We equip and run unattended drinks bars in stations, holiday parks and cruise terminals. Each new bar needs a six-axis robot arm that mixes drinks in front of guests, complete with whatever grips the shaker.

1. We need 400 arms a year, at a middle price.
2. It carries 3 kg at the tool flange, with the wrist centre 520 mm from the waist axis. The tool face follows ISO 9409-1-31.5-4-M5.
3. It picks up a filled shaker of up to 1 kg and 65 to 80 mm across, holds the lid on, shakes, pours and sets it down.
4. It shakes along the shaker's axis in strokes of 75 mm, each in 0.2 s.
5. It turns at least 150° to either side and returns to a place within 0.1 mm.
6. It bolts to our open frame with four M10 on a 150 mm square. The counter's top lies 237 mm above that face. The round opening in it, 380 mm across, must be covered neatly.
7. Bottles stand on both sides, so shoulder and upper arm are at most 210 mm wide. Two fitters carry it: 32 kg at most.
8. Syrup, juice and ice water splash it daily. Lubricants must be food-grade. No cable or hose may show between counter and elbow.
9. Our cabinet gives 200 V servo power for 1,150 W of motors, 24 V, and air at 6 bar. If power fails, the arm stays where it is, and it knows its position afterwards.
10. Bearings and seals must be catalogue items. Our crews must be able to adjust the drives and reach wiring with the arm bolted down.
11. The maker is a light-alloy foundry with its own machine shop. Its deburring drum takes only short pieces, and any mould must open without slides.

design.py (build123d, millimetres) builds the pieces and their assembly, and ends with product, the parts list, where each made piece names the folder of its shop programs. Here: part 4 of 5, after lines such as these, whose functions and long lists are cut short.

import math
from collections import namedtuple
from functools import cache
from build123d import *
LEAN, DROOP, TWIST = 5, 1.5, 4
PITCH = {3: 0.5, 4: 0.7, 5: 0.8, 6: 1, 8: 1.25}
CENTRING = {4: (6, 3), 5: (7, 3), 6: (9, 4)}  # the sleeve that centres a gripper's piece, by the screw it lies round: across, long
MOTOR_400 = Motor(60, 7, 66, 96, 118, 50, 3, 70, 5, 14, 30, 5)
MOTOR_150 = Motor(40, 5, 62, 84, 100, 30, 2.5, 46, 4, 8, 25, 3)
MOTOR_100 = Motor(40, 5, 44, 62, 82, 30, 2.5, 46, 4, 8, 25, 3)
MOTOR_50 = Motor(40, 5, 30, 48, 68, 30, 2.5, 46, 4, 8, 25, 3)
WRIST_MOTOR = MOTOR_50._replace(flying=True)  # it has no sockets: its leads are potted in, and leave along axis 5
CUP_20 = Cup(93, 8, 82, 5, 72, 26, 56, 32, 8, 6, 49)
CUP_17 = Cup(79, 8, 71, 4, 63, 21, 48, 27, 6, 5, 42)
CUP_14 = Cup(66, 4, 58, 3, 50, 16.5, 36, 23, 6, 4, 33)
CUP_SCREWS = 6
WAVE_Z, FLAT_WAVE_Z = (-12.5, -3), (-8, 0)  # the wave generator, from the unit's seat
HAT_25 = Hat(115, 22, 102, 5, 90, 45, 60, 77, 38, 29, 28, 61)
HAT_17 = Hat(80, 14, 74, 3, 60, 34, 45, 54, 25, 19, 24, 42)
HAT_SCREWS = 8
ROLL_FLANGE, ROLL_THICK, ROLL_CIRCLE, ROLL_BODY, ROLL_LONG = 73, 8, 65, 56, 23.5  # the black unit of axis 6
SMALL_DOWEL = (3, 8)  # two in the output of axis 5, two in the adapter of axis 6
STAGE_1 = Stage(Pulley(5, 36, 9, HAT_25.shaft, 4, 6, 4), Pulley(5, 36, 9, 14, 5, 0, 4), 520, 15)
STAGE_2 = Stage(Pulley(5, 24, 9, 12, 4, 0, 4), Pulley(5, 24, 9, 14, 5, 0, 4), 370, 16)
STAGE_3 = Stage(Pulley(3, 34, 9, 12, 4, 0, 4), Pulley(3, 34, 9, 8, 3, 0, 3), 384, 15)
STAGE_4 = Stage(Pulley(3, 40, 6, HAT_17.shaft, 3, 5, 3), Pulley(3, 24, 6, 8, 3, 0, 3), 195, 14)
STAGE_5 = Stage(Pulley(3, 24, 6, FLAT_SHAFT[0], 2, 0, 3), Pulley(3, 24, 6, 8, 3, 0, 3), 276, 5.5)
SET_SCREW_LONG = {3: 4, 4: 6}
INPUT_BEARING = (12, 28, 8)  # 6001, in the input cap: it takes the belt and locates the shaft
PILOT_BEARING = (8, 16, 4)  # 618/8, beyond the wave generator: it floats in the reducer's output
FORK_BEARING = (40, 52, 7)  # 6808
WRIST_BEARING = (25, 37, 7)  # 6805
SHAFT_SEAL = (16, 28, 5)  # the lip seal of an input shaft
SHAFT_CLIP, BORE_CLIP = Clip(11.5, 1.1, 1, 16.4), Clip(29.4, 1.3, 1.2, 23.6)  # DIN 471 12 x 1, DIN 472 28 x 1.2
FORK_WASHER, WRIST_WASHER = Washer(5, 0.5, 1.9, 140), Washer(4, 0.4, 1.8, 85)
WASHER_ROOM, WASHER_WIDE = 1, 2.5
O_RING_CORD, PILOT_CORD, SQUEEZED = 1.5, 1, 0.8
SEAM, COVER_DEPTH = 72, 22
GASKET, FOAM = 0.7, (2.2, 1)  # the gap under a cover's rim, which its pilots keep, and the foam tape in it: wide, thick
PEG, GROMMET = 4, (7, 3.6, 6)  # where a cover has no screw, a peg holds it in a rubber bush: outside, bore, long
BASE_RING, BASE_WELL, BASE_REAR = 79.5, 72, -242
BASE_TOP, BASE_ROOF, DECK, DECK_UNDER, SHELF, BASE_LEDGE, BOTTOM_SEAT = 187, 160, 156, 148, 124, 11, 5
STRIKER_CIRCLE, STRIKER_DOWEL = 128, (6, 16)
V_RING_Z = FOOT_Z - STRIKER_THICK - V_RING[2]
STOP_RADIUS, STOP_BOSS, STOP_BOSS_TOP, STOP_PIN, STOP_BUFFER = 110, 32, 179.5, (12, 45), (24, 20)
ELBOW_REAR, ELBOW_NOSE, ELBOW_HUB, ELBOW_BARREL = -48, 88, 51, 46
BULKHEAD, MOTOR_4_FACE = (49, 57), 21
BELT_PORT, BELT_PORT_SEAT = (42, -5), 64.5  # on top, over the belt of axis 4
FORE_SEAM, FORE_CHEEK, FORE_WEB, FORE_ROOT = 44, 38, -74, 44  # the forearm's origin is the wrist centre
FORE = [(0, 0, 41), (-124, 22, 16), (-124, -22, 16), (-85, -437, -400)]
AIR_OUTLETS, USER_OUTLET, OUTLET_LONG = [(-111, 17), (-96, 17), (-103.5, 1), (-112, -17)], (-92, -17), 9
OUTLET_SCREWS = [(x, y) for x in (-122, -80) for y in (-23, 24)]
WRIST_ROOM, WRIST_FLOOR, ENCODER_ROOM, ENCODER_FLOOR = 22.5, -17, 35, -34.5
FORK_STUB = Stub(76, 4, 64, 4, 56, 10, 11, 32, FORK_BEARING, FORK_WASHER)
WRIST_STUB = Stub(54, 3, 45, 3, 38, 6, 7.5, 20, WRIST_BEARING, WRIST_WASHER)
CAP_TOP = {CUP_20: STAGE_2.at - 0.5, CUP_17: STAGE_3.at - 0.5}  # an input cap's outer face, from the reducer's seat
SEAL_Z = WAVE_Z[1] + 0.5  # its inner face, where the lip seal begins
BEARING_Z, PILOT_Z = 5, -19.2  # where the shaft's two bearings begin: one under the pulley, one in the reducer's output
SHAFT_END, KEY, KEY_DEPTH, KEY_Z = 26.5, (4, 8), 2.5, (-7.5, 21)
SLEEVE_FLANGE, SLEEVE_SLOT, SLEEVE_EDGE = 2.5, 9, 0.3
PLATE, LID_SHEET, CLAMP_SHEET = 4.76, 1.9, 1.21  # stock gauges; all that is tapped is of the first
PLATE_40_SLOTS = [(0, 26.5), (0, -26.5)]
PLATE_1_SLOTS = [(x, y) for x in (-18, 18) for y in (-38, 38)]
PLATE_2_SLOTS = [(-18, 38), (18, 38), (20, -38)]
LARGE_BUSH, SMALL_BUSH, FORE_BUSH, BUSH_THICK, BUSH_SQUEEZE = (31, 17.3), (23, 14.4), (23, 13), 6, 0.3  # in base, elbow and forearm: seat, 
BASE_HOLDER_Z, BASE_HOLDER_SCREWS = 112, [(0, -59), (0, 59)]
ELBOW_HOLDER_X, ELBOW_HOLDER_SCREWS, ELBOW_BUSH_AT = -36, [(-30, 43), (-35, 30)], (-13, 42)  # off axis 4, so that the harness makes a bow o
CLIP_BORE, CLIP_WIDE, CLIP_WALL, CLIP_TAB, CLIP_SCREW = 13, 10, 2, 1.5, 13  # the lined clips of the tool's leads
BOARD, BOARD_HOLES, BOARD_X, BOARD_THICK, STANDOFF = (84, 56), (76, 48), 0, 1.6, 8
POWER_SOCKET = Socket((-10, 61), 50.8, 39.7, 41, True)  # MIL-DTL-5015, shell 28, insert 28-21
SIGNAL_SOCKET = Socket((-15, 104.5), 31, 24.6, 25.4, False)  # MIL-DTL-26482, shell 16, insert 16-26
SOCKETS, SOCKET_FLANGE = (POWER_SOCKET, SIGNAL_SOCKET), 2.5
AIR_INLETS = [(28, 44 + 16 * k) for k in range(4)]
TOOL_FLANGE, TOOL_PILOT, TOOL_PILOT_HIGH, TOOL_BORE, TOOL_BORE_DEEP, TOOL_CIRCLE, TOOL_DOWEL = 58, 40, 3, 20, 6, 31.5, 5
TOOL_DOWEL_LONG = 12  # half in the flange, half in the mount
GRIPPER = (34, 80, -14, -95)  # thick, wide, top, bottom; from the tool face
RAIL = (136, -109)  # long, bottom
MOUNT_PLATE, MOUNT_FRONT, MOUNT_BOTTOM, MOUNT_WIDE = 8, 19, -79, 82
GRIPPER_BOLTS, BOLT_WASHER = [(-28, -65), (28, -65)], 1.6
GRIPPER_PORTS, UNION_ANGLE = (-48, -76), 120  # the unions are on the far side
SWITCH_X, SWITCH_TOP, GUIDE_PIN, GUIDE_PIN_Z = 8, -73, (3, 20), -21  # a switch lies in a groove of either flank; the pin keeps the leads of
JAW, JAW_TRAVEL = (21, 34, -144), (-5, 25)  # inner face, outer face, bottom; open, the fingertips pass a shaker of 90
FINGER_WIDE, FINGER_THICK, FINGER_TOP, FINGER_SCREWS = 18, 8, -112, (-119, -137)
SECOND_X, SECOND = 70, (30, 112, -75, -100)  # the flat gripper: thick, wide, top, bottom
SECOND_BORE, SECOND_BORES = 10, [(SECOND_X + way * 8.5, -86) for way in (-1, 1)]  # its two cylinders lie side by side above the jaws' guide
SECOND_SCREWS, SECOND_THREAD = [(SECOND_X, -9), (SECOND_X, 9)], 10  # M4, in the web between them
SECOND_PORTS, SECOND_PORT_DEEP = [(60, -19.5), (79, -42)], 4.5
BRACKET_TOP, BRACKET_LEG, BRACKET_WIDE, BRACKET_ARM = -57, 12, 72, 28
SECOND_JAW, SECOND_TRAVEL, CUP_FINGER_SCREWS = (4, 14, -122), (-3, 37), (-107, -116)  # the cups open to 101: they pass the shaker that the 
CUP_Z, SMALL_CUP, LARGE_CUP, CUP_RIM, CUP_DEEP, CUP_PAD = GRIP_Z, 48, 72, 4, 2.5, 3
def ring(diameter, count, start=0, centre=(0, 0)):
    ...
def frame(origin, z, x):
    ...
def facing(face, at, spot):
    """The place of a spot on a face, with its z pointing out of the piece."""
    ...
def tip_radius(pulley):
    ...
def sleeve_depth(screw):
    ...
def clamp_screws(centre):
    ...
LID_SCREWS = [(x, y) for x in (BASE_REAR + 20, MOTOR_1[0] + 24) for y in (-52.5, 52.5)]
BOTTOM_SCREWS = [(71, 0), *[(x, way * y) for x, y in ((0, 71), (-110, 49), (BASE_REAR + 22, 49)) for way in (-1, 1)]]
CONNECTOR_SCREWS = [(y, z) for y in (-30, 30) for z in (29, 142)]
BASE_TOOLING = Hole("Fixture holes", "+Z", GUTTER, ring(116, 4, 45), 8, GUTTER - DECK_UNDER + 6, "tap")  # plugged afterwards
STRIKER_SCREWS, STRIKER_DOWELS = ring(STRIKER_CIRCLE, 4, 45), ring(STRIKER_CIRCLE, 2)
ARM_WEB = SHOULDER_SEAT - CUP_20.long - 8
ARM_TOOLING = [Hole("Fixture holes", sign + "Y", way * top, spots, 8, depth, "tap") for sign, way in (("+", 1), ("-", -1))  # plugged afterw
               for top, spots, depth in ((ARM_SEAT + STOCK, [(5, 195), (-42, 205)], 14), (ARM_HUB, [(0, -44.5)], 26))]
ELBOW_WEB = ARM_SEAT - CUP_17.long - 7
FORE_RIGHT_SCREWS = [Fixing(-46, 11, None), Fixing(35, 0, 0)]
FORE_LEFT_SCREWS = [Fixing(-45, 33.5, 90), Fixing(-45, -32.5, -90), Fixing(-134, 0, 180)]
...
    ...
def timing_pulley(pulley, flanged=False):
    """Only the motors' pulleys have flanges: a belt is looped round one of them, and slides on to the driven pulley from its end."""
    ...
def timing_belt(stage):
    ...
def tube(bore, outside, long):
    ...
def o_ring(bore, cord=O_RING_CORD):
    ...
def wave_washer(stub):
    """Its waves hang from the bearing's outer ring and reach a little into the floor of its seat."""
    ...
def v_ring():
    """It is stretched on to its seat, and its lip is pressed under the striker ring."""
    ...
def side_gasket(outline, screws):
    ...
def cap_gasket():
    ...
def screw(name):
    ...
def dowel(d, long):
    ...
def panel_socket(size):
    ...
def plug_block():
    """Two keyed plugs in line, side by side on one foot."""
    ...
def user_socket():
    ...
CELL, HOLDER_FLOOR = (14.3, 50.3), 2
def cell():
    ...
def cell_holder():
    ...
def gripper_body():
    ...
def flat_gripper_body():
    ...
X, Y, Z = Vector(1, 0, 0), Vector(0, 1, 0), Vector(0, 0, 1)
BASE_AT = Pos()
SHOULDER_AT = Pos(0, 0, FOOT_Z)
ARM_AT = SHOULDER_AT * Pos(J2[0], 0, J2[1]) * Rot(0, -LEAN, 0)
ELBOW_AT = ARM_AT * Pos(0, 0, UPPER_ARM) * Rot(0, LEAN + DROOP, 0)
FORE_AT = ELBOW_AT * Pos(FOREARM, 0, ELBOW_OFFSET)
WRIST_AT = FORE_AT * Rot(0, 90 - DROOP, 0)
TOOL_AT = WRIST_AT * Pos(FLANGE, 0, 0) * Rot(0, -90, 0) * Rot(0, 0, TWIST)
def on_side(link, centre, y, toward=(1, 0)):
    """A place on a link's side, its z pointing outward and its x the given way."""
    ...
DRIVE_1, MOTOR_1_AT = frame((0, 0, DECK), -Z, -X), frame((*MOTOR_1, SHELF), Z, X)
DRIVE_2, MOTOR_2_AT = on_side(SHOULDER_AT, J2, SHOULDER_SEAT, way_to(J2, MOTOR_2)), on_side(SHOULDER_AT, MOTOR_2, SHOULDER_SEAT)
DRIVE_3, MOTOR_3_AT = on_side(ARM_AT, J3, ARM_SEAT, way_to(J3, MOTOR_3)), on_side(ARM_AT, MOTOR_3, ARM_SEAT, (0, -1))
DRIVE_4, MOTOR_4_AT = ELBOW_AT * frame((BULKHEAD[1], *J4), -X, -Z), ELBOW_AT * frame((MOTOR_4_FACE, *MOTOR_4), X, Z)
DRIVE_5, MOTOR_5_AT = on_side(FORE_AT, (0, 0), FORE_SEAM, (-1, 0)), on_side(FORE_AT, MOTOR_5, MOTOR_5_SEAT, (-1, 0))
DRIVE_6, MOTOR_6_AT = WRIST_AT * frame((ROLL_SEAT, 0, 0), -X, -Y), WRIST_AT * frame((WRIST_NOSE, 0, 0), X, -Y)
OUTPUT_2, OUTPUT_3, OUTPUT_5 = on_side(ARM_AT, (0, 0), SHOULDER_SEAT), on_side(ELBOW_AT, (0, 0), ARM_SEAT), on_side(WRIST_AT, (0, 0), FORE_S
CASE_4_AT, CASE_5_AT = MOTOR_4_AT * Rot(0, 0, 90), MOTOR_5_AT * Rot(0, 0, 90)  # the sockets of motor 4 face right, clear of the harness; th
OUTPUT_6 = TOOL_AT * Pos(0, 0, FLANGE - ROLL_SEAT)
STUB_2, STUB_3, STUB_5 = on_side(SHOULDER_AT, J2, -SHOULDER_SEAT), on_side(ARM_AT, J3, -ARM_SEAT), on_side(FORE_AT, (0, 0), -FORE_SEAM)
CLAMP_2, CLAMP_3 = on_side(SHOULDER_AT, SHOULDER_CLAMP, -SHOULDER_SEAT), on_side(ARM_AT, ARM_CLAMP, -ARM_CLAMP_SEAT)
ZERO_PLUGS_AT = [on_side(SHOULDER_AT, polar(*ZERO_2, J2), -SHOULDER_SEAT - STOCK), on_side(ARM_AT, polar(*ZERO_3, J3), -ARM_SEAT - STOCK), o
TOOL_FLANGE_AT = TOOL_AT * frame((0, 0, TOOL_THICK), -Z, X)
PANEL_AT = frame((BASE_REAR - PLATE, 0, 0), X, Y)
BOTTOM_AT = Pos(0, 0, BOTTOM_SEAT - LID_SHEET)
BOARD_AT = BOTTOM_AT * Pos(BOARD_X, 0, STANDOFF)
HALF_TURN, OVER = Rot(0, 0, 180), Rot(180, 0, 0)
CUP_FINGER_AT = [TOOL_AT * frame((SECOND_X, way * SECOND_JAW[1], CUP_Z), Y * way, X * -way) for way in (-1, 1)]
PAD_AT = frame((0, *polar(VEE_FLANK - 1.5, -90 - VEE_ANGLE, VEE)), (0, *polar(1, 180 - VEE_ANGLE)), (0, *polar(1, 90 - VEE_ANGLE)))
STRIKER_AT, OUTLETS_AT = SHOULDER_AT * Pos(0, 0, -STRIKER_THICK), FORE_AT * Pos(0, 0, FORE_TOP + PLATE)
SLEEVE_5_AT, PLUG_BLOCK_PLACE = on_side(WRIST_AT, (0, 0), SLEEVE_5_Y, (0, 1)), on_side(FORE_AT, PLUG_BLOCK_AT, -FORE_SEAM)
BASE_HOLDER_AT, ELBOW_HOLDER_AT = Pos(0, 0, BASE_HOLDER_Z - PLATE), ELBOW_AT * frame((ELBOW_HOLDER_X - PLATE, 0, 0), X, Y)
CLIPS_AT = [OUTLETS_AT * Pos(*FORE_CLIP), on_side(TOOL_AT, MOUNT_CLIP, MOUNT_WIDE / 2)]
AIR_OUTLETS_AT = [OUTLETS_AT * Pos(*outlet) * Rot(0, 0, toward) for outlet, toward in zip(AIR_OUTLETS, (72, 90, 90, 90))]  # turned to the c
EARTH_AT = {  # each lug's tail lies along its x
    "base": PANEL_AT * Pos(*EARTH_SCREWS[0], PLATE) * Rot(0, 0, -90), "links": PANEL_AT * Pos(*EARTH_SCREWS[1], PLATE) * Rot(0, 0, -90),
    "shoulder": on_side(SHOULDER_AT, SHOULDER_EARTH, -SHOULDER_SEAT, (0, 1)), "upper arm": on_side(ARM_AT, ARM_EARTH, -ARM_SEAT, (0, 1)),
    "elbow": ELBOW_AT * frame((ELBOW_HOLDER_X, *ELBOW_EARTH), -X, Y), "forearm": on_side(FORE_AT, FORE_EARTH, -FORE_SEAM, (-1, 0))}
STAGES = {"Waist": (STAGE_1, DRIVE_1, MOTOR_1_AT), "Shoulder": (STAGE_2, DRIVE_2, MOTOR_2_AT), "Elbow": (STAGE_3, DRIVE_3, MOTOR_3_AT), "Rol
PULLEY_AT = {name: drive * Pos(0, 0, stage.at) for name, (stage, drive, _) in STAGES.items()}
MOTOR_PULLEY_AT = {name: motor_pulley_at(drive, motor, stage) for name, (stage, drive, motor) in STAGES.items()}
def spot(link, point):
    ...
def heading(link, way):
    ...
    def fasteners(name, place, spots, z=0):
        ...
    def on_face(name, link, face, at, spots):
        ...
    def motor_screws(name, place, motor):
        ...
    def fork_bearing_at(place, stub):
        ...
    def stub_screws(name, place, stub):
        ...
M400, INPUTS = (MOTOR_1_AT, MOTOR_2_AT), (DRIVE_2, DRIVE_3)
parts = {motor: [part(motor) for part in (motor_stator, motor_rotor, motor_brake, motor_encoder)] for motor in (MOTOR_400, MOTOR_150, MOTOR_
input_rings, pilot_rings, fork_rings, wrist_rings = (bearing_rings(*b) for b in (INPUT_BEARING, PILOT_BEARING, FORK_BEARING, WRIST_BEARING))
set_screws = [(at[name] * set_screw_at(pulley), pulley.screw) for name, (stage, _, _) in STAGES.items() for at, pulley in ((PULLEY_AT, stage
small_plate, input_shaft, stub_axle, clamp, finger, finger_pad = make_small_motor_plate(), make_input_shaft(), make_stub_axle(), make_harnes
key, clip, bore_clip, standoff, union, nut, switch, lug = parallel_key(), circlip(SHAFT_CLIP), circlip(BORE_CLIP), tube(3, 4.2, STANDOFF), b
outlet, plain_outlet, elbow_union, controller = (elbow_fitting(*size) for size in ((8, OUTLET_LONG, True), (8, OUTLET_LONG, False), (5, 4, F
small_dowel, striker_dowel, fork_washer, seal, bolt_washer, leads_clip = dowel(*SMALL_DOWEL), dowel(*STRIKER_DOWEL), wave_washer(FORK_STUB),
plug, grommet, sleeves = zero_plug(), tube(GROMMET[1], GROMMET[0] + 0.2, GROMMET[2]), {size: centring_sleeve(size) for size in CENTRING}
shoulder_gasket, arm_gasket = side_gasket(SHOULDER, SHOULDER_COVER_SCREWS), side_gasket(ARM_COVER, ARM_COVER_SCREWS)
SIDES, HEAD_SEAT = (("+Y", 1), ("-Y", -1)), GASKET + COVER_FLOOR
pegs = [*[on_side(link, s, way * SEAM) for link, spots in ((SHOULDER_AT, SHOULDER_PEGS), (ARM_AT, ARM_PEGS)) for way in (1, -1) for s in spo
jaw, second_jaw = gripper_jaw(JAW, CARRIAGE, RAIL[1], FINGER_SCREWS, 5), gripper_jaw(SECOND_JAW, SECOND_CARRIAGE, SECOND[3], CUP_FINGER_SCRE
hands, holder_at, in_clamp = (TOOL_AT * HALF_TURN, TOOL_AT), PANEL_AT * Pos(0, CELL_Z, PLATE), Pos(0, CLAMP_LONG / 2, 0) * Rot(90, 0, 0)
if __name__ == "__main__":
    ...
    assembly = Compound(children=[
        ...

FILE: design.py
        *on_face("ISO4762 M3x8", FORE_AT, "+Y", FORE_SEAM + HEAD_SEAT, FORE_LEFT_SCREWS),  # Forearm cover screw
        *on_face("ISO4762 M3x8", FORE_AT, "-Y", -FORE_SEAM - HEAD_SEAT, FORE_RIGHT_SCREWS),  # Forearm cover screw
        *[SHOULDER_AT * Pos(0, y, 0) * shoulder_gasket for y in (SEAM, -SEAM - FOAM[1])],  # Shoulder gasket
        *[ARM_AT * Pos(0, y, 0) * arm_gasket for y in (SEAM, -SEAM - FOAM[1])],  # Arm gasket
        ELBOW_AT * Pos(ELBOW_REAR - FOAM[1], 0, 0) * cap_gasket(),  # Cap gasket-1
        FORE_AT * Pos(0, FORE_SEAM, 0) * side_gasket(FORE, FORE_LEFT_SCREWS),  # Left forearm gasket-1
        FORE_AT * Pos(0, -FORE_SEAM - FOAM[1], 0) * side_gasket(FORE, FORE_RIGHT_SCREWS),  # Right forearm gasket-1
        *[at * Pos(0, 0, -GROMMET[2]) * grommet for at in pegs],  # Cover bush
        *[s for hole in ARM_TOOLING for s in on_face("ISO4026 M8x8", ARM_AT, hole.face, hole.top, hole.spots)],  # Arm plug
        *on_face("ISO7380 M6x6", ELBOW_AT, "+Z", BELT_PORT_SEAT, [BELT_PORT]),  # Port plug
        *[at * plug for at in ZERO_PLUGS_AT],  # Zero plug

        *[at * parts[MOTOR_400][0] for at in M400],  # Motor 400 stator
        *[at * parts[MOTOR_400][1] for at in M400],  # Motor 400 rotor
        *[at * parts[MOTOR_400][2] for at in M400],  # Motor 400 brake
        *[at * parts[MOTOR_400][3] for at in M400],  # Motor 400 encoder
        MOTOR_3_AT * parts[MOTOR_150][0],  # Motor 150 stator-1
        MOTOR_3_AT * parts[MOTOR_150][1],  # Motor 150 rotor-1
        MOTOR_3_AT * parts[MOTOR_150][2],  # Motor 150 brake-1
        MOTOR_3_AT * parts[MOTOR_150][3],  # Motor 150 encoder-1
        CASE_4_AT * parts[MOTOR_100][0],  # Motor 100 stator-1
        MOTOR_4_AT * parts[MOTOR_100][1],  # Motor 100 rotor-1
        CASE_4_AT * parts[MOTOR_100][2],  # Motor 100 brake-1
        CASE_4_AT * parts[MOTOR_100][3],  # Motor 100 encoder-1
        CASE_5_AT * parts[MOTOR_50][0],  # Motor 50 stator-1
        MOTOR_5_AT * parts[MOTOR_50][1],  # Motor 50 rotor-1
        CASE_5_AT * parts[MOTOR_50][2],  # Motor 50 brake-1
        CASE_5_AT * parts[MOTOR_50][3],  # Motor 50 encoder-1
        MOTOR_6_AT * parts[WRIST_MOTOR][0],  # Wrist motor stator-1
        MOTOR_6_AT * parts[WRIST_MOTOR][1],  # Wrist motor rotor-1
        MOTOR_6_AT * parts[WRIST_MOTOR][2],  # Wrist motor brake-1
        MOTOR_6_AT * parts[WRIST_MOTOR][3],  # Wrist motor encoder-1
        MOTOR_1_AT * make_waist_motor_plate(),  # Waist motor plate-1
        MOTOR_2_AT * make_shoulder_motor_plate(),  # Shoulder motor plate-1
        *[at * small_plate for at in (MOTOR_3_AT, MOTOR_4_AT, MOTOR_5_AT)],  # Small motor plate
        *[s for at in M400 for s in motor_screws("ISO4762 M5x12", at, MOTOR_400)],  # Large motor screw
        *[s for at in (MOTOR_3_AT, MOTOR_4_AT, MOTOR_5_AT) for s in motor_screws("ISO4762 M4x10", at, MOTOR_50)],  # Small motor screw
        *motor_screws("ISO4762 M4x10", MOTOR_6_AT, WRIST_MOTOR),  # Wrist motor screw
        *fasteners("ISO4762 M5x12", MOTOR_1_AT, PLATE_1_SLOTS, PLATE),  # Waist tension screw
        *fasteners("ISO4762 M5x12", MOTOR_2_AT, PLATE_2_SLOTS, PLATE),  # Shoulder tension screw
        *fasteners("ISO4762 M4x12", MOTOR_3_AT, PLATE_40_SLOTS, PLATE),  # Elbow tension screw
        *fasteners("ISO4762 M4x12", MOTOR_4_AT * OVER, PLATE_40_SLOTS),  # Roll tension screw
        *fasteners("ISO4762 M4x12", MOTOR_5_AT, PLATE_40_SLOTS, PLATE),  # Bend tension screw
        PULLEY_AT["Waist"] * timing_pulley(STAGE_1.driven),  # Waist pulley-1
        PULLEY_AT["Shoulder"] * timing_pulley(STAGE_2.driven),  # Shoulder pulley-1
        PULLEY_AT["Elbow"] * timing_pulley(STAGE_3.driven),  # Elbow pulley-1
        PULLEY_AT["Roll"] * timing_pulley(STAGE_4.driven),  # Roll pulley-1
        PULLEY_AT["Bend"] * timing_pulley(STAGE_5.driven),  # Bend pulley-1
        MOTOR_PULLEY_AT["Waist"] * timing_pulley(STAGE_1.driver, flanged=True),  # Waist motor pulley-1
        MOTOR_PULLEY_AT["Shoulder"] * timing_pulley(STAGE_2.driver, flanged=True),  # Shoulder motor pulley-1
        MOTOR_PULLEY_AT["Elbow"] * timing_pulley(STAGE_3.driver, flanged=True),  # Elbow motor pulley-1
        MOTOR_PULLEY_AT["Roll"] * timing_pulley(STAGE_4.driver, flanged=True),  # Roll motor pulley-1
        MOTOR_PULLEY_AT["Bend"] * timing_pulley(STAGE_5.driver, flanged=True),  # Bend motor pulley-1
        *[at * screw("ISO4026 M4x6") for at, size in set_screws if size == 4],  # Large set screw
        *[at * screw("ISO4026 M3x4") for at, size in set_screws if size == 3],  # Small set screw
        DRIVE_1 * timing_belt(STAGE_1),  # Waist belt-1
        DRIVE_2 * timing_belt(STAGE_2),  # Shoulder belt-1
        DRIVE_3 * timing_belt(STAGE_3),  # Elbow belt-1
        DRIVE_4 * timing_belt(STAGE_4),  # Roll belt-1
        DRIVE_5 * timing_belt(STAGE_5),  # Bend belt-1

        DRIVE_1 * hat_ring(HAT_25),  # Waist circular spline-1
        DRIVE_1 * hat_output(HAT_25),  # Waist flexspline-1
        DRIVE_1 * hat_wave(HAT_25, STAGE_1),  # Waist wave generator-1
        DRIVE_1 * Pos(0, 0, -HAT_25.long) * make_waist_sleeve(),  # Waist sleeve-1
        *fasteners("ISO4762 M5x30", DRIVE_1, ring(HAT_25.circle, HAT_SCREWS, 22.5), HAT_25.thick - HAT_25.long),  # Waist output screw
        *fasteners("ISO4762 M5x16", DRIVE_1, ring(HAT_25.in_circle, HAT_SCREWS, 22.5), DECK - DECK_UNDER),  # Waist reducer screw
        Pos(-STOP_RADIUS, 0, STOP_BOSS_TOP + STOP_BUFFER[1] - STOP_PIN[1]) * dowel(*STOP_PIN),  # Stop pin-1
        Pos(-STOP_RADIUS, 0, STOP_BOSS_TOP) * tube(STOP_PIN[0] - 0.4, *STOP_BUFFER),  # Stop bush-1
        STRIKER_AT * make_striker_ring(),  # Striker ring-1
        *[SHOULDER_AT * Pos(x, y, -STRIKER_DOWEL[1] / 2) * striker_dowel for x, y in STRIKER_DOWELS],  # Striker dowel
        *on_face("ISO4762 M6x20", STRIKER_AT, "-Z", 0, STRIKER_SCREWS),  # Striker screw
        Pos(0, 0, V_RING_Z) * v_ring(),  # Waist seal-1
        *on_face("ISO4026 M8x8", BASE_AT, "+Z", BASE_TOOLING.top, BASE_TOOLING.spots),  # Deck plug

        DRIVE_2 * cup_ring(CUP_20),  # Shoulder circular spline-1
        OUTPUT_2 * cup_output(CUP_20),  # Shoulder flexspline-1
        DRIVE_2 * cup_wave(CUP_20),  # Shoulder wave generator-1
        DRIVE_2 * Pos(0, 0, CUP_20.thick - O_RING_SUNK) * o_ring(o_ring_bore(CUP_20)),  # Shoulder O-ring-1
        DRIVE_2 * make_shoulder_input_cap(),  # Shoulder input cap-1
        *fasteners("ISO4762 M5x25", DRIVE_2, ring(CUP_20.circle, CUP_SCREWS), CAP_TOP[CUP_20]),  # Shoulder reducer screw
        *on_face("ISO4762 M6x16", ARM_AT, "-Y", ARM_WEB, ring(CUP_20.out_circle, CUP_20.out_count)),  # Shoulder output screw
        DRIVE_3 * cup_ring(CUP_17),  # Elbow circular spline-1
        OUTPUT_3 * cup_output(CUP_17),  # Elbow flexspline-1
        DRIVE_3 * cup_wave(CUP_17),  # Elbow wave generator-1
        DRIVE_3 * Pos(0, 0, CUP_17.thick - O_RING_SUNK) * o_ring(o_ring_bore(CUP_17)),  # Elbow O-ring-1
        DRIVE_3 * make_elbow_input_cap(),  # Elbow input cap-1
        *fasteners("ISO4762 M4x25", DRIVE_3, ring(CUP_17.circle, CUP_SCREWS), CAP_TOP[CUP_17]),  # Elbow reducer screw
        *on_face("ISO4762 M5x14", ELBOW_AT, "-Y", ELBOW_WEB, ring(CUP_17.out_circle, CUP_17.out_count)),  # Elbow output screw
        *[drive * input_shaft for drive in INPUTS],  # Input shaft
        *[drive * Pos(0, 0, SEAL_Z) * seal for drive in INPUTS],  # Input seal
        *[drive * Pos(0, 0, BEARING_Z) * input_rings[0] for drive in INPUTS],  # Input bearing inner ring
        *[drive * Pos(0, 0, BEARING_Z) * input_rings[1] for drive in INPUTS],  # Input bearing outer ring
        *[drive * Pos(0, 0, PILOT_Z) * pilot_rings[0] for drive in INPUTS],  # Pilot bearing inner ring
        *[drive * Pos(0, 0, PILOT_Z) * pilot_rings[1] for drive in INPUTS],  # Pilot bearing outer ring
        *[drive * Pos(SHAFT_D / 2 - KEY_DEPTH, 0, z) * key for drive in INPUTS for z in KEY_Z],  # Key
        *[drive * Pos(0, 0, z + 0.05) * clip for drive in INPUTS for z in (BEARING_END, WAVE_Z[0] - SHAFT_CLIP.wide)],  # Circlip
        *[drive * Pos(0, 0, CAP_GROOVE_Z + 0.05) * bore_clip for drive in INPUTS],  # Bore circlip
        *[at * stub_axle for at in (STUB_2, STUB_3)],  # Stub axle
        *[fork_bearing_at(at, FORK_STUB) * fork_rings[0] for at in (STUB_2, STUB_3)],  # Fork bearing inner ring
        *[fork_bearing_at(at, FORK_STUB) * fork_rings[1] for at in (STUB_2, STUB_3)],  # Fork bearing outer ring
        *[fork_bearing_at(at, FORK_STUB) * fork_washer for at in (STUB_2, STUB_3)],  # Fork wave washer
        *[s for at in (STUB_2, STUB_3) for s in stub_screws("ISO10642 M4x12", at, FORK_STUB)],  # Stub screw
        *[at * clamp for at in (CLAMP_2, CLAMP_3)],  # Harness clamp
        CLAMP_2 * in_clamp * make_shoulder_clamp_liner(),  # Shoulder clamp liner-1
        CLAMP_3 * in_clamp * make_arm_clamp_liner(),  # Arm clamp liner-1
        *[s for at in (CLAMP_2, CLAMP_3) for s in fasteners("ISO4762 M3x6", at, clamp_screws((0, 0)), CLAMP_SHEET)],  # Clamp screw
        BASE_HOLDER_AT * make_base_harness_holder(),  # Base harness holder-1
        BASE_HOLDER_AT * Pos(0, 0, (PLATE - BUSH_THICK) / 2) * make_large_harness_bush(),  # Large harness bush-1
        ELBOW_HOLDER_AT * make_elbow_harness_holder(),  # Elbow harness holder-1
        ELBOW_HOLDER_AT * Pos(*ELBOW_BUSH_AT, (PLATE - BUSH_THICK) / 2) * make_small_harness_bush(),  # Small harness bush-1
        FORE_AT * frame((FORE_PILOT + SLEEVE_FLANGE, 0, 0), X, Y) * make_forearm_harness_bush(),  # Forearm harness bush-1
        *on_face("ISO4762 M4x10", BASE_HOLDER_AT, "-Z", 0, BASE_HOLDER_SCREWS),  # Harness holder screw
        *on_face("ISO4762 M4x10", ELBOW_HOLDER_AT, "-Z", 0, ELBOW_HOLDER_SCREWS),  # Harness holder screw

        PLUG_BLOCK_PLACE * plug_block(),  # Plug block-1
        *fasteners("ISO4762 M3x8", PLUG_BLOCK_PLACE, [(0, 0)], 2),  # Plug block screw

        DRIVE_4 * hat_ring(HAT_17),  # Roll circular spline-1
        DRIVE_4 * hat_output(HAT_17),  # Roll flexspline-1
        DRIVE_4 * hat_wave(HAT_17, STAGE_4),  # Roll wave generator-1
        DRIVE_4 * Pos(0, 0, -HAT_17.long) * make_forearm_sleeve(),  # Forearm sleeve-1
        *fasteners("ISO4762 M3x20", DRIVE_4, ring(HAT_17.circle, HAT_SCREWS, 22.5), HAT_17.thick - HAT_17.long),  # Roll output screw
        *fasteners("ISO4762 M3x14", DRIVE_4, ring(HAT_17.in_circle, HAT_SCREWS, 22.5), BULKHEAD[1] - BULKHEAD[0]),  # Roll reducer screw

        DRIVE_5 * cup_ring(CUP_14, True),  # Bend circular spline-1
        OUTPUT_5 * cup_output(CUP_14, FLAT_WAVE_Z[1], BEND_DOWELS, piloted=False),  # Bend flexspline-1
        *[on_side(WRIST_AT, s, BEND_OUTPUT) * Pos(0, 0, -SMALL_DOWEL[1] / 2) * small_dowel for s in BEND_DOWELS],  # Bend dowel
        DRIVE_5 * flat_wave(),  # Bend wave generator-1
        *fasteners("ISO4762 M3x10", DRIVE_5, ring(CUP_14.circle, CUP_SCREWS), CUP_14.thick),  # Bend reducer screw
        *on_face("ISO7380 M4x10", WRIST_AT, "-Y", WRIST_ROOM, ring(CUP_14.out_circle, CUP_14.out_count)),  # Bend output screw
        STUB_5 * make_wrist_stub(),  # Wrist stub-1
        fork_bearing_at(STUB_5, WRIST_STUB) * wrist_rings[0],  # Wrist bearing inner ring-1
        fork_bearing_at(STUB_5, WRIST_STUB) * wrist_rings[1],  # Wrist bearing outer ring-1
        fork_bearing_at(STUB_5, WRIST_STUB) * wave_washer(WRIST_STUB),  # Wrist wave washer-1
        SLEEVE_5_AT * make_wrist_sleeve(),  # Wrist sleeve-1
        *stub_screws("ISO10642 M3x8", STUB_5, WRIST_STUB),  # Wrist stub screw

        MOTOR_6_AT * make_motor_adapter(),  # Motor adapter-1
        MOTOR_6_AT * Pos(0, 0, PILOT_SEAL[1] - PILOT_CORD / 2) * o_ring(WRIST_MOTOR.pilot, PILOT_CORD),  # Pilot O-ring-1
        *[MOTOR_6_AT * Pos(x, y, -SMALL_DOWEL[1] / 2) * small_dowel for x, y in ROLL_DOWELS],  # Adapter dowel
        DRIVE_6 * roll_ring(),  # Flange circular spline-1
        OUTPUT_6 * roll_output(),  # Flange flexspline-1
        DRIVE_6 * roll_wave(),  # Flange wave generator-1
        DRIVE_6 * frame((-WRIST_MOTOR.shaft / 2 - SET_SCREW_LONG[3], 0, ROLL_SET_SCREW), -X, Y) * screw("ISO4026 M3x4"),  # Wave generator set screw-1
        DRIVE_6 * Pos(0, 0, -O_RING_SUNK) * o_ring(ROLL_O_RING),  # Flange O-ring-1
        *fasteners("ISO4762 M4x25", DRIVE_6 * OVER, ROLL_SCREWS, ROLL_THICK),  # Flange reducer screw
        TOOL_FLANGE_AT * make_tool_flange(),  # Tool flange-1
        TOOL_FLANGE_AT * Pos(0, 0, TOOL_GROOVE[1] + TOOL_GROOVE[2] / 2) * o_ring(TOOL_O_RING, PILOT_CORD),  # Spigot O-ring-1
        *fasteners("ISO4762 M3x8", TOOL_FLANGE_AT, FLANGE_SCREWS, TOOL_SHOULDER - 3.2),  # Tool flange screw

        TOOL_AT * make_gripper_mount(),  # Gripper mount-1
        TOOL_AT * Pos(*TOOL_PIN, -TOOL_DOWEL_LONG / 2) * dowel(TOOL_DOWEL, TOOL_DOWEL_LONG),  # Tool dowel-1
        *on_face("ISO4762 M5x16", TOOL_AT, "-Z", GRIPPER[2] + MOUNT_SUNK, TOOL_SCREWS),  # Mount screw
        TOOL_AT * gripper_body(),  # Gripper body-1
        *[at * jaw for at in hands],  # Gripper jaw
        *[TOOL_AT * facing("-X", MOUNT_REAR, s) * bolt_washer for s in GRIPPER_BOLTS],  # Gripper washer
        *on_face("ISO4762 M6x25", TOOL_AT, "-X", MOUNT_REAR - BOLT_WASHER, GRIPPER_BOLTS),  # Gripper bolt
        *on_face("ISO4762 M6x25", TOOL_AT, "+X", GRIPPER[0] / 2 + BRACKET_LEG, GRIPPER_BOLTS),  # Bracket bolt
        *[TOOL_AT * facing("+X", way * GRIPPER[0] / 2, s) * sleeves[6] for way in (-1, 1) for s in GRIPPER_BOLTS],  # Large centring sleeve
        *[at * facing("+Y", JAW[1], (0, z)) * sleeves[5] for at in hands for z in FINGER_SCREWS],  # Centring sleeve
        *[at * Pos(*s) * sleeves[4] for at in CUP_FINGER_AT for s in CUP_SCREW_SPOTS],  # Small centring sleeve
        *[TOOL_AT * Pos(x, y, SECOND[2]) * sleeves[4] for x, y in SECOND_SCREWS],  # Small centring sleeve
        TOOL_AT * facing("+Y", MOUNT_WIDE / 2 - GUIDE_PIN_SUNK, GUIDE_PIN_AT) * dowel(*GUIDE_PIN),  # Guide pin-1
        *[at * finger for at in hands],  # Finger
        *[at * PAD_AT * finger_pad for at in hands],  # Finger pad
        *[s for at in hands for s in on_face("ISO4762 M5x16", at, "+Y", FINGER_BACK, [(0, z) for z in FINGER_SCREWS])],  # Finger screw
        *[TOOL_AT * frame((0, GRIPPER[1] / 2, z), Y, X.rotate(Axis.Y, -UNION_ANGLE)) * elbow_union for z in GRIPPER_PORTS],  # Elbow union
        *[at * Pos(SWITCH_X, GRIPPER[1] / 2, SWITCH_TOP) * switch for at in hands],  # Jaw switch
        TOOL_AT * make_gripper_bracket(),  # Gripper bracket-1
        TOOL_AT * flat_gripper_body(),  # Flat gripper body-1
        *[TOOL_AT * Pos(SECOND_X, 0, 0) * turn * second_jaw for turn in (HALF_TURN, Pos())],  # Flat gripper jaw
        *on_face("ISO4762 M4x20", TOOL_AT, "+Z", BRACKET_TOP - MOUNT_SUNK, SECOND_SCREWS),  # Flat gripper screw
        *[TOOL_AT * frame((x, y, SECOND[2]), Z, -X) * controller for x, y in SECOND_PORTS],  # Speed controller
        CUP_FINGER_AT[0] * make_small_cup_finger(),  # Small cup finger-1
        CUP_FINGER_AT[1] * make_large_cup_finger(),  # Large cup finger-1
        CUP_FINGER_AT[0] * Pos(0, 0, CUP_DEEP - CUP_PAD) * make_small_cup_pad(),  # Small cup pad-1
        CUP_FINGER_AT[1] * Pos(0, 0, CUP_DEEP - CUP_PAD) * make_large_cup_pad(),  # Large cup pad-1
        *[s for at in CUP_FINGER_AT for s in fasteners("ISO7380 M4x16", at, CUP_SCREW_SPOTS, FINGER_THICK)],  # Cup finger screw
        OUTLETS_AT * Pos(0, 0, -PLATE) * make_outlet_plate(),  # Outlet plate-1
        *fasteners("ISO7380 M3x10", OUTLETS_AT, OUTLET_SCREWS),  # Outlet plate screw
        *[at * outlet for at in AIR_OUTLETS_AT[:2]],  # Air outlet
        *[at * plain_outlet for at in AIR_OUTLETS_AT[2:]],  # Plain air outlet
        OUTLETS_AT * Pos(*USER_OUTLET) * user_socket(),  # User socket-1
        *[at * leads_clip for at in CLIPS_AT],  # Lead clip
        *[s for at in CLIPS_AT for s in fasteners("ISO7380 M4x6", at, [(-CLIP_SCREW, 0)], CLIP_TAB)],  # Lead clip screw

        BOTTOM_AT * make_bottom_plate(),  # Bottom plate-1
        *on_face("ISO7380 M4x8", BASE_AT, "-Z", BOTTOM_SEAT - LID_SHEET, BOTTOM_SCREWS),  # Bottom screw
        *[BOTTOM_AT * Pos(BOARD_X + x, y) * standoff for x, y in BOARD_SCREWS],  # Standoff
        BOARD_AT * make_encoder_board(),  # Encoder board-1
        *fasteners("ISO4762 M3x6", BOARD_AT, BOARD_SCREWS, BOARD_THICK),  # Board screw
        Pos(0, 0, BASE_ROOF) * make_base_lid(),  # Base lid-1
        *on_face("ISO7380 M4x8", BASE_AT, "+Z", BASE_ROOF + LID_SHEET, LID_SCREWS),  # Lid screw
        PANEL_AT * make_connector_plate(),  # Connector plate-1
        *on_face("ISO7380 M4x10", BASE_AT, "-X", BASE_REAR - PLATE, CONNECTOR_SCREWS),  # Connector plate screw
        PANEL_AT * Pos(*POWER_SOCKET.at) * OVER * panel_socket(POWER_SOCKET),  # Power socket-1
        PANEL_AT * Pos(*SIGNAL_SOCKET.at) * OVER * panel_socket(SIGNAL_SOCKET),  # Signal socket-1
        *on_face("ISO4762 M3x6", BASE_AT, "-X", BASE_REAR - PLATE - SOCKET_FLANGE, SOCKET_SCREWS),  # Socket screw
        *[PANEL_AT * Pos(*s) * OVER * union for s in AIR_INLETS],  # Air inlet
        *[PANEL_AT * Pos(*s, PLATE) * nut for s in AIR_INLETS],  # Air inlet nut
        holder_at * cell_holder(),  # Cell holder-1
        holder_at * frame((-CELL[1] / 2, 0, HOLDER_FLOOR + CELL[0] / 2), X, Y) * cell(),  # Backup cell-1
        *fasteners("ISO4762 M3x6", PANEL_AT, HOLDER_SCREWS, PLATE + HOLDER_FLOOR),  # Holder screw
        *[at * lug for at in EARTH_AT.values()],  # Earth lug
        *[at * Pos(0, 0, 1) * screw("ISO4762 M4x5") for at in EARTH_AT.values()],  # Earth screw
    ])

    # ------------------------------------------------------------ pieces

    def made(material, finish, *names):
        return {name: {"folder": name.lower().replace(" ", "_"), "material": material, "finish": finish} for name in names}

    def standard(size, *names):
        return {name: {"bought": size} for name in names}

    def bought(what, finish, material, grams, threads=None):
        return {"bought": what, "finish": finish, "material": material, "grams": grams, **({"threads": threads} if threads else {})}

    def thread(d, start, end, male=False):
        return {"male": male, "d": d, "pitch": PITCH[d], "from": list(start), "to": list(end)}

    def tapped(d, spots, start, end):
        return [thread(d, (x, y, start), (x, y, end)) for x, y in spots]

    def servo(name, motor, watts, amps, grams):
        what = f"AC servo motor {watts} W 200 V {amps} A, 3000 rpm, with keyed shaft and shaft seal, 24 V spring brake, 17-bit absolute encoder and food-grade grease (NSF H1)"
        what += f", short type {motor.length} long, built to order" * (motor.square == 40) + ", with potted flying leads and their plugs" * motor.flying
        return {f"{name} {part}": bought(what, finish, "steel", g) for part, finish, g in zip(("stator", "rotor", "brake", "encoder"), ("black paint", "steel", "dark grey paint", "#c0281e plastic"), grams)}

    def reducer(axis, what, grams, ring_threads=None, output_threads=None, wave_threads=None, finish="steel"):
        what = f"strain wave reducer {what}, with crossed-roller bearing and lip seal, filled with food-grade grease (NSF H1)"
        return {f"{axis} {part}": bought(what, finish, "steel", g, t) for part, g, t in zip(("circular spline", "flexspline", "wave generator"), grams, (ring_threads, output_threads, wave_threads))}

    def hat_threads(unit):
        return tapped(unit.screw, ring(unit.in_circle, HAT_SCREWS, 22.5), 0, -2.4 * unit.screw)

    def cup_threads(unit):
        return tapped(unit.out_screw, ring(unit.out_circle, unit.out_count), -unit.long, output_thick(unit) - unit.long - 0.5)

    def pulley_piece(pulley):
        at, long = set_screw_at(pulley), SET_SCREW_LONG[pulley.screw]
        grams = round(2.7e-3 * math.pi * (tip_radius(pulley) ** 2 - pulley.bore ** 2 / 4) * (pulley_wide(pulley) + pulley.hub)) + 2
        return bought(f"timing pulley HTD {pulley.pitch}M, {pulley.teeth} teeth, for a {pulley.belt} mm belt, bore {pulley.bore} with keyway {pulley.key}", "aluminium", "aluminium", grams,
                      [thread(pulley.screw, (at * Pos(0, 0, 1)).position, (at * Pos(0, 0, -long)).position)])

    def jaw_threads(size, faces, heights):
        return [thread(size, (0, faces[1] - sleeve_depth(size), z), (0, faces[0], z)) for z in heights]

    GREY, WHITE = "#6d7078 paint", "#e9e9ee paint"
    GRIPPER_NAME, FLAT_GRIPPER_NAME = (f"pneumatic parallel gripper: double-acting air cylinder, {size}, 6 bar, with food-grade grease (NSF H1)" for size in ("bore 25, stroke 60", f"flat, 2 x bore {SECOND_BORE}, long stroke 80"))
    pieces = {
        # The foundry ages the castings to T6 before they are machined
        **made("aluminium A356", GREY, "Base", "Shoulder", "Upper arm"),
        **made("aluminium A356", WHITE, "Elbow", "Forearm"),
        **made("aluminium 6061-T6", WHITE, "Wrist housing", "Motor adapter"),
        **made("PC-ABS", "#e9e9ee plastic", "Left shoulder cover", "Right shoulder cover", "Left arm cover", "Right arm cover", "Elbow cap", "Left forearm cover", "Right forearm cover"),
        **made("acrylic", "black plastic", "Counter collar"),
        **made("mild steel S235", "zinc steel", "Waist motor plate", "Shoulder motor plate", "Small motor plate", "Connector plate"),
        **made("steel DC01", "zinc steel", "Bottom plate", "Base lid", "Harness clamp"),
        **made("aluminium 6061-T6", "aluminium", "Shoulder input cap", "Elbow input cap", "Stub axle", "Wrist stub", "Base harness holder", "Elbow harness holder"),
        **made("aluminium 6061-T6", "black anodised aluminium", "Striker ring", "Outlet plate"),
        **made("aluminium 6061-T6", "anodised aluminium", "Gripper mount", "Gripper bracket", "Finger", "Small cup finger", "Large cup finger"),
        **made("alloy steel 42CrMo4", "steel", "Input shaft"),
        **made("steel C45", "blackened steel", "Tool flange"),
        **made("acetal (POM)", "white plastic", "Waist sleeve", "Forearm sleeve", "Wrist sleeve"),
        **made("rubber NBR", "black rubber", "Finger pad", "Small cup pad", "Large cup pad", "Shoulder clamp liner", "Arm clamp liner", "Large harness bush", "Small harness bush", "Forearm harness bush"),
        **made("FR4", "green plastic", "Encoder board"),
        **servo("Motor 400", MOTOR_400, 400, 2.6, (850, 330, 340, 80)), **servo("Motor 150", MOTOR_150, 150, 1.6, (400, 130, 180, 40)), **servo("Motor 100", MOTOR_100, 100, 0.9, (290, 95, 170, 40)),
        **servo("Motor 50", MOTOR_50, 50, 0.6, (200, 70, 170, 40)), **servo("Wrist motor", WRIST_MOTOR, 50, 0.6, (200, 70, 170, 40)),
        **reducer("Waist", "size 25, 80:1, hollow shaft", (950, 750, 400), ring_threads=hat_threads(HAT_25)),
        **reducer("Shoulder", "size 20, 100:1, its output bored 16 H6 for a pilot bearing", (590, 270, 120), output_threads=cup_threads(CUP_20)),
        **reducer("Elbow", "size 17, 100:1, its output bored 16 H6 for a pilot bearing", (430, 160, 90), output_threads=cup_threads(CUP_17)),
        **reducer("Roll", "size 17, 50:1, hollow shaft", (450, 390, 160), ring_threads=hat_threads(HAT_17)),
        **reducer("Bend", "size 14 flat, 100:1, with input shaft", (220, 70, 60), output_threads=cup_threads(CUP_14)),
        **reducer("Flange", "size 14, 50:1", (280, 150, 60), None, tapped(3, FLANGE_SCREWS, -ROLL_LONG, 7 - ROLL_LONG), [thread(3, (-8, 0, ROLL_SET_SCREW), (-4, 0, ROLL_SET_SCREW))], "blackened steel"),
        **{f"{axis} pulley": pulley_piece(stage.driven) for axis, (stage, _, _) in STAGES.items()},
        **{f"{axis} motor pulley": pulley_piece(stage.driver) for axis, (stage, _, _) in STAGES.items()},
        **{f"{axis} belt": bought(f"timing belt HTD {s.length}-{s.driven.pitch}M-{s.driven.belt}, glass cord", "black rubber", "rubber CR", round(s.length * s.driven.belt * s.driven.pitch / 1300)) for axis, (s, _, _) in STAGES.items()},
        **{f"{name} bearing {part} ring": bought("ball bearing {}, {} x {} x {}".format(number, *size) + ", with food-grade grease (NSF H1)" * (name != "Pilot"), "steel", "steel", g)  # the pilot bearing runs in the reducer's grease
           for name, number, size, grams in (("Input", "6001-2RS", INPUT_BEARING, (8, 14)), ("Pilot", "618/8, open", PILOT_BEARING, (1, 2)),
                                             ("Fork", "6808-2RS", FORK_BEARING, (12, 21)), ("Wrist", "6805-2RS", WRIST_BEARING, (8, 13))) for part, g in zip(("inner", "outer"), grams)},
        **{f"{name} wave washer": {**bought(f"wave washer for a bearing of {b[1]}, {w.thick} thick, {w.waves} waves, free height {w.free}, {w.newtons} N at {WASHER_ROOM}", "blackened steel", "spring steel", round(b[1] * w.thick / 17, 1)), "flexible": True}
           for name, b, w in (("Fork", FORK_BEARING, FORK_WASHER), ("Wrist", WRIST_BEARING, WRIST_WASHER))},
        "Input seal": bought("rotary shaft seal {} x {} x {}".format(*SHAFT_SEAL), "brown rubber", "rubber FKM", 3),
        "Waist seal": bought("V-ring seal VL-160, for seats of 155 to 165", "black rubber", "rubber NBR", 14),
        "Stop bush": bought("polyurethane buffer sleeve, 90 Shore A, 24 x 12 x 20", "#d8a020 plastic", "TPU", 8),
        "Cover bush": bought("rubber bush 7 x 6 for a 4 mm peg", "black rubber", "rubber EPDM", 0.2),
        "Zero plug": bought("push-in rubber plug for a 4 mm hole", "black rubber", "rubber EPDM", 0.2),
        **{f"{name} gasket": bought("self-adhesive closed-cell foam tape, 1 thick", "#e9e9ee plastic", "foam", 0.3) for name in ("Shoulder", "Arm", "Cap", "Left forearm", "Right forearm")},
        **{name: bought("centring sleeve {} x {} for M{}".format(*CENTRING[size], size), "steel", "stainless steel 303", g)
           for name, size, g in (("Large centring sleeve", 6, 1), ("Centring sleeve", 5, 0.4), ("Small centring sleeve", 4, 0.3))},
        **standard(f"ORING {WRIST_MOTOR.pilot}x{PILOT_CORD}", "Pilot O-ring"), **standard(f"ORING {TOOL_O_RING}x{PILOT_CORD}", "Spigot O-ring"),
        **standard(f"ORING {o_ring_bore(CUP_20)}x{O_RING_CORD}", "Shoulder O-ring"), **standard(f"ORING {o_ring_bore(CUP_17)}x{O_RING_CORD}", "Elbow O-ring"), **standard(f"ORING {ROLL_O_RING}x{O_RING_CORD}", "Flange O-ring"),
        "Key": bought("parallel key DIN 6885 A 4 x 4 x 8", "steel", "steel", 1),
        "Circlip": {**bought("circlip DIN 471 12 x 1", "blackened steel", "spring steel", 1), "flexible": True},
        "Bore circlip": {**bought("circlip DIN 472 28 x 1.2", "blackened steel", "spring steel", 2), "flexible": True},
        "Gripper body": bought(GRIPPER_NAME, "anodised aluminium", "aluminium", 560, [thread(5, (0, GRIPPER[1] / 2, z), (0, GRIPPER[1] / 2 - 6, z)) for z in GRIPPER_PORTS]
                               + [thread(6, (way * (GRIPPER[0] / 2 - sleeve_depth(6)), y, z), (0, y, z)) for way in (-1, 1) for y, z in GRIPPER_BOLTS]),
        "Gripper jaw": bought(GRIPPER_NAME, "dark grey steel", "steel", 70, jaw_threads(5, JAW, FINGER_SCREWS)),
        "Flat gripper body": bought(FLAT_GRIPPER_NAME, "grey paint", "aluminium", 320, tapped(4, SECOND_SCREWS, SECOND[2] - sleeve_depth(4), SECOND[2] - SECOND_THREAD) + tapped(5, SECOND_PORTS, SECOND[2], SECOND[2] - SECOND_PORT_DEEP)),
        "Flat gripper jaw": bought(FLAT_GRIPPER_NAME, "dark grey steel", "steel", 35, jaw_threads(4, SECOND_JAW, CUP_FINGER_SCREWS)),
        "Jaw switch": bought("magnetic cylinder switch 24 V, with its clamp screw", "black plastic", "PA6", 3),
        "Elbow union": bought("push-in elbow M5 for 4 mm tube", "nickel", "brass", 4, [thread(5, (0, 0, 0), (0, 0, -4), True)]),
        "Speed controller": bought("speed controller M5 for 4 mm tube", "nickel", "brass", 6, [thread(5, (0, 0, 0), (0, 0, -4), True)]),
        "Air outlet": bought("bulkhead speed controller M8 for 4 mm tube", "nickel", "brass", 10, [thread(8, (0, 0, 0), (0, 0, -OUTLET_LONG), True)]),
        "Plain air outlet": bought("push-in bulkhead elbow M8 for 4 mm tube", "nickel", "brass", 8, [thread(8, (0, 0, 0), (0, 0, -OUTLET_LONG), True)]),
        "Lead clip": bought("rubber-lined P-clip 13 x 10 for M4", "grey plastic", "PA6", 2),
        "Plug block": bought("two keyed in-line plugs on one foot, 6 poles 250 V 3 A and 5 poles 30 V", "white plastic", "PA6", 5),
        "Air inlet": bought("push-in bulkhead union M8 for 4 mm tube", "nickel", "brass", 8, [thread(8, (0, 0, 0), (0, 0, -12), True)]),
        "Air inlet nut": bought("lock nut M8, 11 across flats", "nickel", "brass", 1.3, [thread(8, (0, 0, 3), (0, 0, 0))]),
        "User socket": bought("panel socket M8 with its plug, 9 poles, 30 V 1 A, keyed", "black plastic", "PA6", 6, [thread(8, (0, 0, 0), (0, 0, -OUTLET_LONG), True)]),
        "Power socket": bought("flanged circular receptacle MIL-DTL-5015 28-21, 37 pins, 250 V 10 A, keyed", "nickel", "aluminium", 85),
        "Signal socket": bought("flanged circular receptacle MIL-DTL-26482 16-26, 26 socket contacts, 50 V 2 A, keyed", "nickel", "aluminium", 30),
        "Cell holder": bought("clip holder for one AA cell, with lead and keyed plug", "black plastic", "PP", 6),
        "Backup cell": bought("primary cell ER14505 (AA) 3.6 V 2.4 Ah", "blue plastic", "steel", 18),
        "Earth lug": bought("ring terminal M4 for 1.5 to 6 mm2", "tin", "copper", 0.5),
        **standard("ISO2338 12x45", "Stop pin"), **standard("ISO2338 6x16", "Striker dowel"), **standard("ISO2338 3x20", "Guide pin"), **standard("ISO7089 M6", "Gripper washer"),
        **standard("STANDOFF M3x8", "Standoff"), **standard("ISO2338 3x8", "Adapter dowel", "Bend dowel"), **standard("ISO2338 5x12", "Tool dowel"),
        **standard("ISO4026 M8x8", "Deck plug", "Arm plug"), **standard("ISO4026 M4x6", "Large set screw"), **standard("ISO4026 M3x4", "Small set screw", "Wave generator set screw"),
        **standard("ISO4762 M3x6", "Holder screw", "Clamp screw", "Board screw", "Socket screw"), **standard("ISO4762 M3x8", "Forearm cover screw", "Tool flange screw", "Plug block screw"),
        **standard("ISO4762 M3x10", "Shoulder cover screw", "Arm cover screw", "Elbow cap screw", "Bend reducer screw"), **standard("ISO4762 M3x14", "Roll reducer screw"), **standard("ISO4762 M3x20", "Roll output screw"),
        **standard("ISO4762 M4x5", "Earth screw"), **standard("ISO4762 M4x10", "Small motor screw", "Wrist motor screw", "Harness holder screw"),
        **standard("ISO4762 M4x12", "Elbow tension screw", "Roll tension screw", "Bend tension screw"), **standard("ISO4762 M4x20", "Flat gripper screw"), **standard("ISO4762 M4x25", "Elbow reducer screw", "Flange reducer screw"),
        **standard("ISO4762 M5x12", "Large motor screw", "Waist tension screw", "Shoulder tension screw"), **standard("ISO4762 M5x14", "Elbow output screw"),
        **standard("ISO4762 M5x16", "Waist reducer screw", "Mount screw", "Finger screw"), **standard("ISO4762 M5x25", "Shoulder reducer screw"),
        **standard("ISO4762 M5x30", "Waist output screw"), **standard("ISO4762 M6x16", "Shoulder output screw"), **standard("ISO4762 M6x20", "Striker screw"), **standard("ISO4762 M6x25", "Gripper bolt", "Bracket bolt"),
        **standard("ISO10642 M4x12", "Stub screw"), **standard("ISO10642 M3x8", "Wrist stub screw"),
        **standard("ISO7380 M3x10", "Outlet plate screw"), **standard("ISO7380 M4x6", "Lead clip screw"), **standard("ISO7380 M4x16", "Cup finger screw"),
        **standard("ISO7380 M4x8", "Bottom screw", "Lid screw"), **standard("ISO7380 M4x10", "Connector plate screw", "Bend output screw"), **standard("ISO7380 M6x6", "Port plug"),
    }

    # ------------------------------------------------------------ bodies and joints

    def some(name, first, last=None):
        """Copies 1 to first, or first to last."""
        return [f"{name}-{k}" for k in (range(first, last + 1) if last else range(1, first + 1))]

    def nth(name, n, each):
        return some(name, (n - 1) * each + 1, n * each)

    def one(*names):
        return [f"{name}-1" for name in names]

    Axle = namedtuple("Axle", "link moves at range ratio motor copy plate screws set_screws tension rated peak speed")
    # Torques are the lesser of motor x ratio x 0.7 and what the reducer bears, on average (rated) and when starting (peak); speeds take 6,000 rpm at most.
    # The sealed hollow reducer of axis 4 takes 0.27 N m to turn unloaded, which comes off first; rolling 1 kg with the wrist bent then asks 0.26 of its motor's 0.32 N m.
    # Ranges count from the pose, and are the bare arm's: in its counter the collar ends the forward lean at about 115 degrees, and with the grippers on, the bend keeps to 110 either way and the flange to one turn.
    # In the last 8 degrees at either end of the elbow's range the controller lets the forearm stand only unrolled, and the wrist only straight.
    AXES = {
        "Waist": Axle("base", "shoulder", DRIVE_1 * OVER, (-170, 170), 80, "Motor 400", 1, "Waist motor plate-1", nth("Large motor screw", 1, 4), some("Large set screw", 1, 2), 4, 70, 178, 450),
        "Shoulder": Axle("shoulder", "upper arm", DRIVE_2, (LEAN - 73, LEAN + 152), 100, "Motor 400", 2, "Shoulder motor plate-1", nth("Large motor screw", 2, 4), some("Large set screw", 3, 4), 3, 64, 107, 360),
        "Elbow": Axle("upper arm", "elbow", DRIVE_3, (-205 - LEAN - DROOP, 71 - LEAN - DROOP), 100, "Motor 150", 1, "Small motor plate-1", nth("Small motor screw", 1, 4), ["Large set screw-5", "Small set screw-1"], 2, 33, 70, 360),
        "Roll": Axle("elbow", "forearm", DRIVE_4 * OVER, (-200, 200), 50, "Motor 100", 1, "Small motor plate-2", nth("Small motor screw", 2, 4), some("Small set screw", 2, 3), 2, 9, 26, 432),
        "Bend": Axle("forearm", "wrist", DRIVE_5, (-225 + DROOP, 45 + DROOP), 100, "Motor 50", 1, "Small motor plate-3", nth("Small motor screw", 3, 4), some("Small set screw", 4, 5), 2, 7.7, 19, 360),
        "Flange": Axle("wrist", "flange", DRIVE_6 * OVER, (TWIST - 360, TWIST + 360), 50, "Wrist motor", 1, "Motor adapter-1", some("Wrist motor screw", 4), [], 0, 5.5, 17, 720),
    }

    def case(axis):
        return [f"{AXES[axis].motor} {part}-{AXES[axis].copy}" for part in ("stator", "brake", "encoder")]

    def rotor(axis):
        return f"{AXES[axis].motor} rotor-{AXES[axis].copy}"

    def drive_on(axis):
        """What the link before an axis carries of its drive."""
        belted = [f"{axis} belt-1", *some(f"{axis} tension screw", AXES[axis].tension)] if axis in STAGES else []
        return [*case(axis), AXES[axis].plate, *AXES[axis].screws, *belted, f"{axis} circular spline-1", *some(f"{axis} reducer screw", HAT_SCREWS if axis in ("Waist", "Roll") else CUP_SCREWS)]

    LINERS = one("Shoulder clamp liner", "Arm clamp liner")

    def fork_on(axis, n):
        return [*one(f"{axis} input cap", f"{axis} O-ring"), f"Input bearing outer ring-{n}", f"Bore circlip-{n}", f"Input seal-{n}", f"Stub axle-{n}", f"Fork bearing inner ring-{n}", *nth("Stub screw", n, 4),
                f"Harness clamp-{n}", LINERS[n - 1], *nth("Clamp screw", n, 2), f"Zero plug-{n}"]

    def earth_on(link):
        n = list(EARTH_AT).index(link) + 1
        return [f"Earth lug-{n}", f"Earth screw-{n}"]

    BUSHES = {"Shoulder-1": some("Cover bush", 2), "Upper arm-1": some("Cover bush", 3, 8), "Forearm-1": some("Cover bush", 9, 10)}

    def shaft_of(n):
        return [f"Input shaft-{n}", f"Input bearing inner ring-{n}", f"Pilot bearing inner ring-{n}", *nth("Key", n, 2), *nth("Circlip", n, 2)]

    bodies = {
        "base": ["Base-1"],
        "shoulder": [*one("Shoulder", "Waist flexspline", "Waist sleeve", "Striker ring", "Left shoulder cover", "Right shoulder cover"), *some("Waist output screw", HAT_SCREWS), *some("Striker dowel", 2), *some("Striker screw", 4),
                     *some("Shoulder cover screw", 10), *some("Shoulder gasket", 2), *BUSHES["Shoulder-1"], *earth_on("shoulder"), *drive_on("Shoulder"), *fork_on("Shoulder", 1)],
        "upper arm": [*one("Upper arm", "Shoulder flexspline", "Pilot bearing outer ring", "Fork bearing outer ring", "Fork wave washer", "Left arm cover", "Right arm cover"), *some("Shoulder output screw", CUP_20.out_count),
                      *some("Arm cover screw", 8), *some("Arm gasket", 2), *BUSHES["Upper arm-1"], *some("Arm plug", 6), *earth_on("upper arm"), *drive_on("Elbow"), *fork_on("Elbow", 2)],
        "elbow": [*one("Elbow", "Elbow flexspline", "Elbow cap", "Cap gasket", "Port plug", "Elbow harness holder", "Small harness bush"), "Pilot bearing outer ring-2", "Fork bearing outer ring-2", "Fork wave washer-2",
                  *some("Elbow output screw", CUP_17.out_count), *some("Elbow cap screw", 2), *nth("Harness holder screw", 2, 2), *earth_on("elbow"), *drive_on("Roll")],
        "forearm": [*one("Forearm", "Roll flexspline", "Forearm sleeve", "Left forearm cover", "Right forearm cover", "Left forearm gasket", "Right forearm gasket", "Wrist stub", "Wrist bearing inner ring",
                         "Outlet plate", "User socket", "Lead clip", "Lead clip screw", "Plug block", "Plug block screw", "Forearm harness bush"), "Zero plug-3", *some("Roll output screw", HAT_SCREWS), *BUSHES["Forearm-1"],
                    *some("Forearm cover screw", 5), *some("Wrist stub screw", 4), *some("Air outlet", 2), *some("Plain air outlet", 2), *some("Outlet plate screw", 4), *earth_on("forearm"), *drive_on("Bend")],
        "wrist": [*one("Wrist housing", "Bend flexspline", "Wrist bearing outer ring", "Wrist wave washer", "Wrist sleeve", "Flange O-ring", "Pilot O-ring"), *some("Bend output screw", CUP_14.out_count),
                  *some("Bend dowel", 2), *some("Adapter dowel", 2), *drive_on("Flange")],
        "flange": [*one("Flange flexspline", "Tool flange", "Spigot O-ring", "Gripper mount", "Tool dowel", "Guide pin", "Gripper body", "Gripper bracket", "Flat gripper body"), "Lead clip-2", "Lead clip screw-2",
                   *some("Tool flange screw", CUP_SCREWS), *some("Mount screw", 4), *some("Large centring sleeve", 4), *nth("Small centring sleeve", 3, 2),
                   *[copy for name in ("Gripper washer", "Gripper bolt", "Bracket bolt", "Elbow union", "Jaw switch", "Flat gripper screw", "Speed controller") for copy in some(name, 2)]],
        "flange motor": [rotor("Flange"), "Flange wave generator-1", "Wave generator set screw-1"],
    }

    def axis_of(place, way=Z):
        return list((place * Pos(way)).position - place.position)

    def hinge(name, on, moves, place, **more):
        return {"name": name, "type": "hinge", "on": on, "moves": moves, "at": list(place.position), "axis": axis_of(place), **more}

    joints, couples, drives = [], [], []
    for axis, a in AXES.items():
        name = axis.lower()
        spins = f"{name} input" if axis in STAGES else f"{name} motor"
        joints += [hinge(name, a.link, a.moves, a.at, range=list(a.range)), hinge(spins, a.link, spins, a.at)]
        couples.append({"follows": spins, "drive": name, "ratio": -a.ratio, "between": one(f"{axis} wave generator", f"{axis} flexspline"), "unit": True})
        drives.append({"joint": name, "by": [case(axis)[0], rotor(axis)], "rated": a.rated, "peak": a.peak, "speed": a.speed, "brake": True})
        if axis in STAGES:
            bodies[spins] = [*one(f"{axis} wave generator", f"{axis} pulley"), a.set_screws[0], *{"Shoulder": shaft_of(1), "Elbow": shaft_of(2)}.get(axis, [])]
            bodies[f"{name} motor"] = [rotor(axis), f"{axis} motor pulley-1", a.set_screws[1]]
            joints.append(hinge(f"{name} motor", a.link, f"{name} motor", STAGES[axis][2]))
            couples.append({"follows": f"{name} motor", "drive": spins, "between": one(f"{axis} motor pulley", f"{axis} pulley"), "belt": f"{axis} belt-1"})
    for n, (hand, way, cup) in enumerate((("right", -1, "Small"), ("left", 1, "Large")), 1):
        bodies[f"{hand} jaw"] = [f"Gripper jaw-{n}", f"Finger-{n}", f"Finger pad-{n}", *nth("Finger screw", n, 2), *nth("Centring sleeve", n, 2)]
        bodies[f"{hand} cup"] = [f"Flat gripper jaw-{n}", *one(f"{cup} cup finger", f"{cup} cup pad"), *nth("Cup finger screw", n, 2), *nth("Small centring sleeve", n, 2)]
        for name, body, travel, at, newtons in ((f"{hand} jaw", "Gripper", JAW_TRAVEL, (0, way * JAW[0], RAIL[1]), 90), (f"{hand} cup", "Flat gripper", SECOND_TRAVEL, (SECOND_X, way * SECOND_JAW[0], SECOND[3]), 40)):
            joints.append({"name": name, "type": "slide", "on": "flange", "moves": name, "at": list(spot("flange", at)), "axis": list(heading("flange", Y * way)), "range": list(travel)})
            drives.append({"joint": name, "by": [f"{body} body-1", f"{body} jaw-{n}"], "rated": newtons, "peak": newtons, "speed": 100})
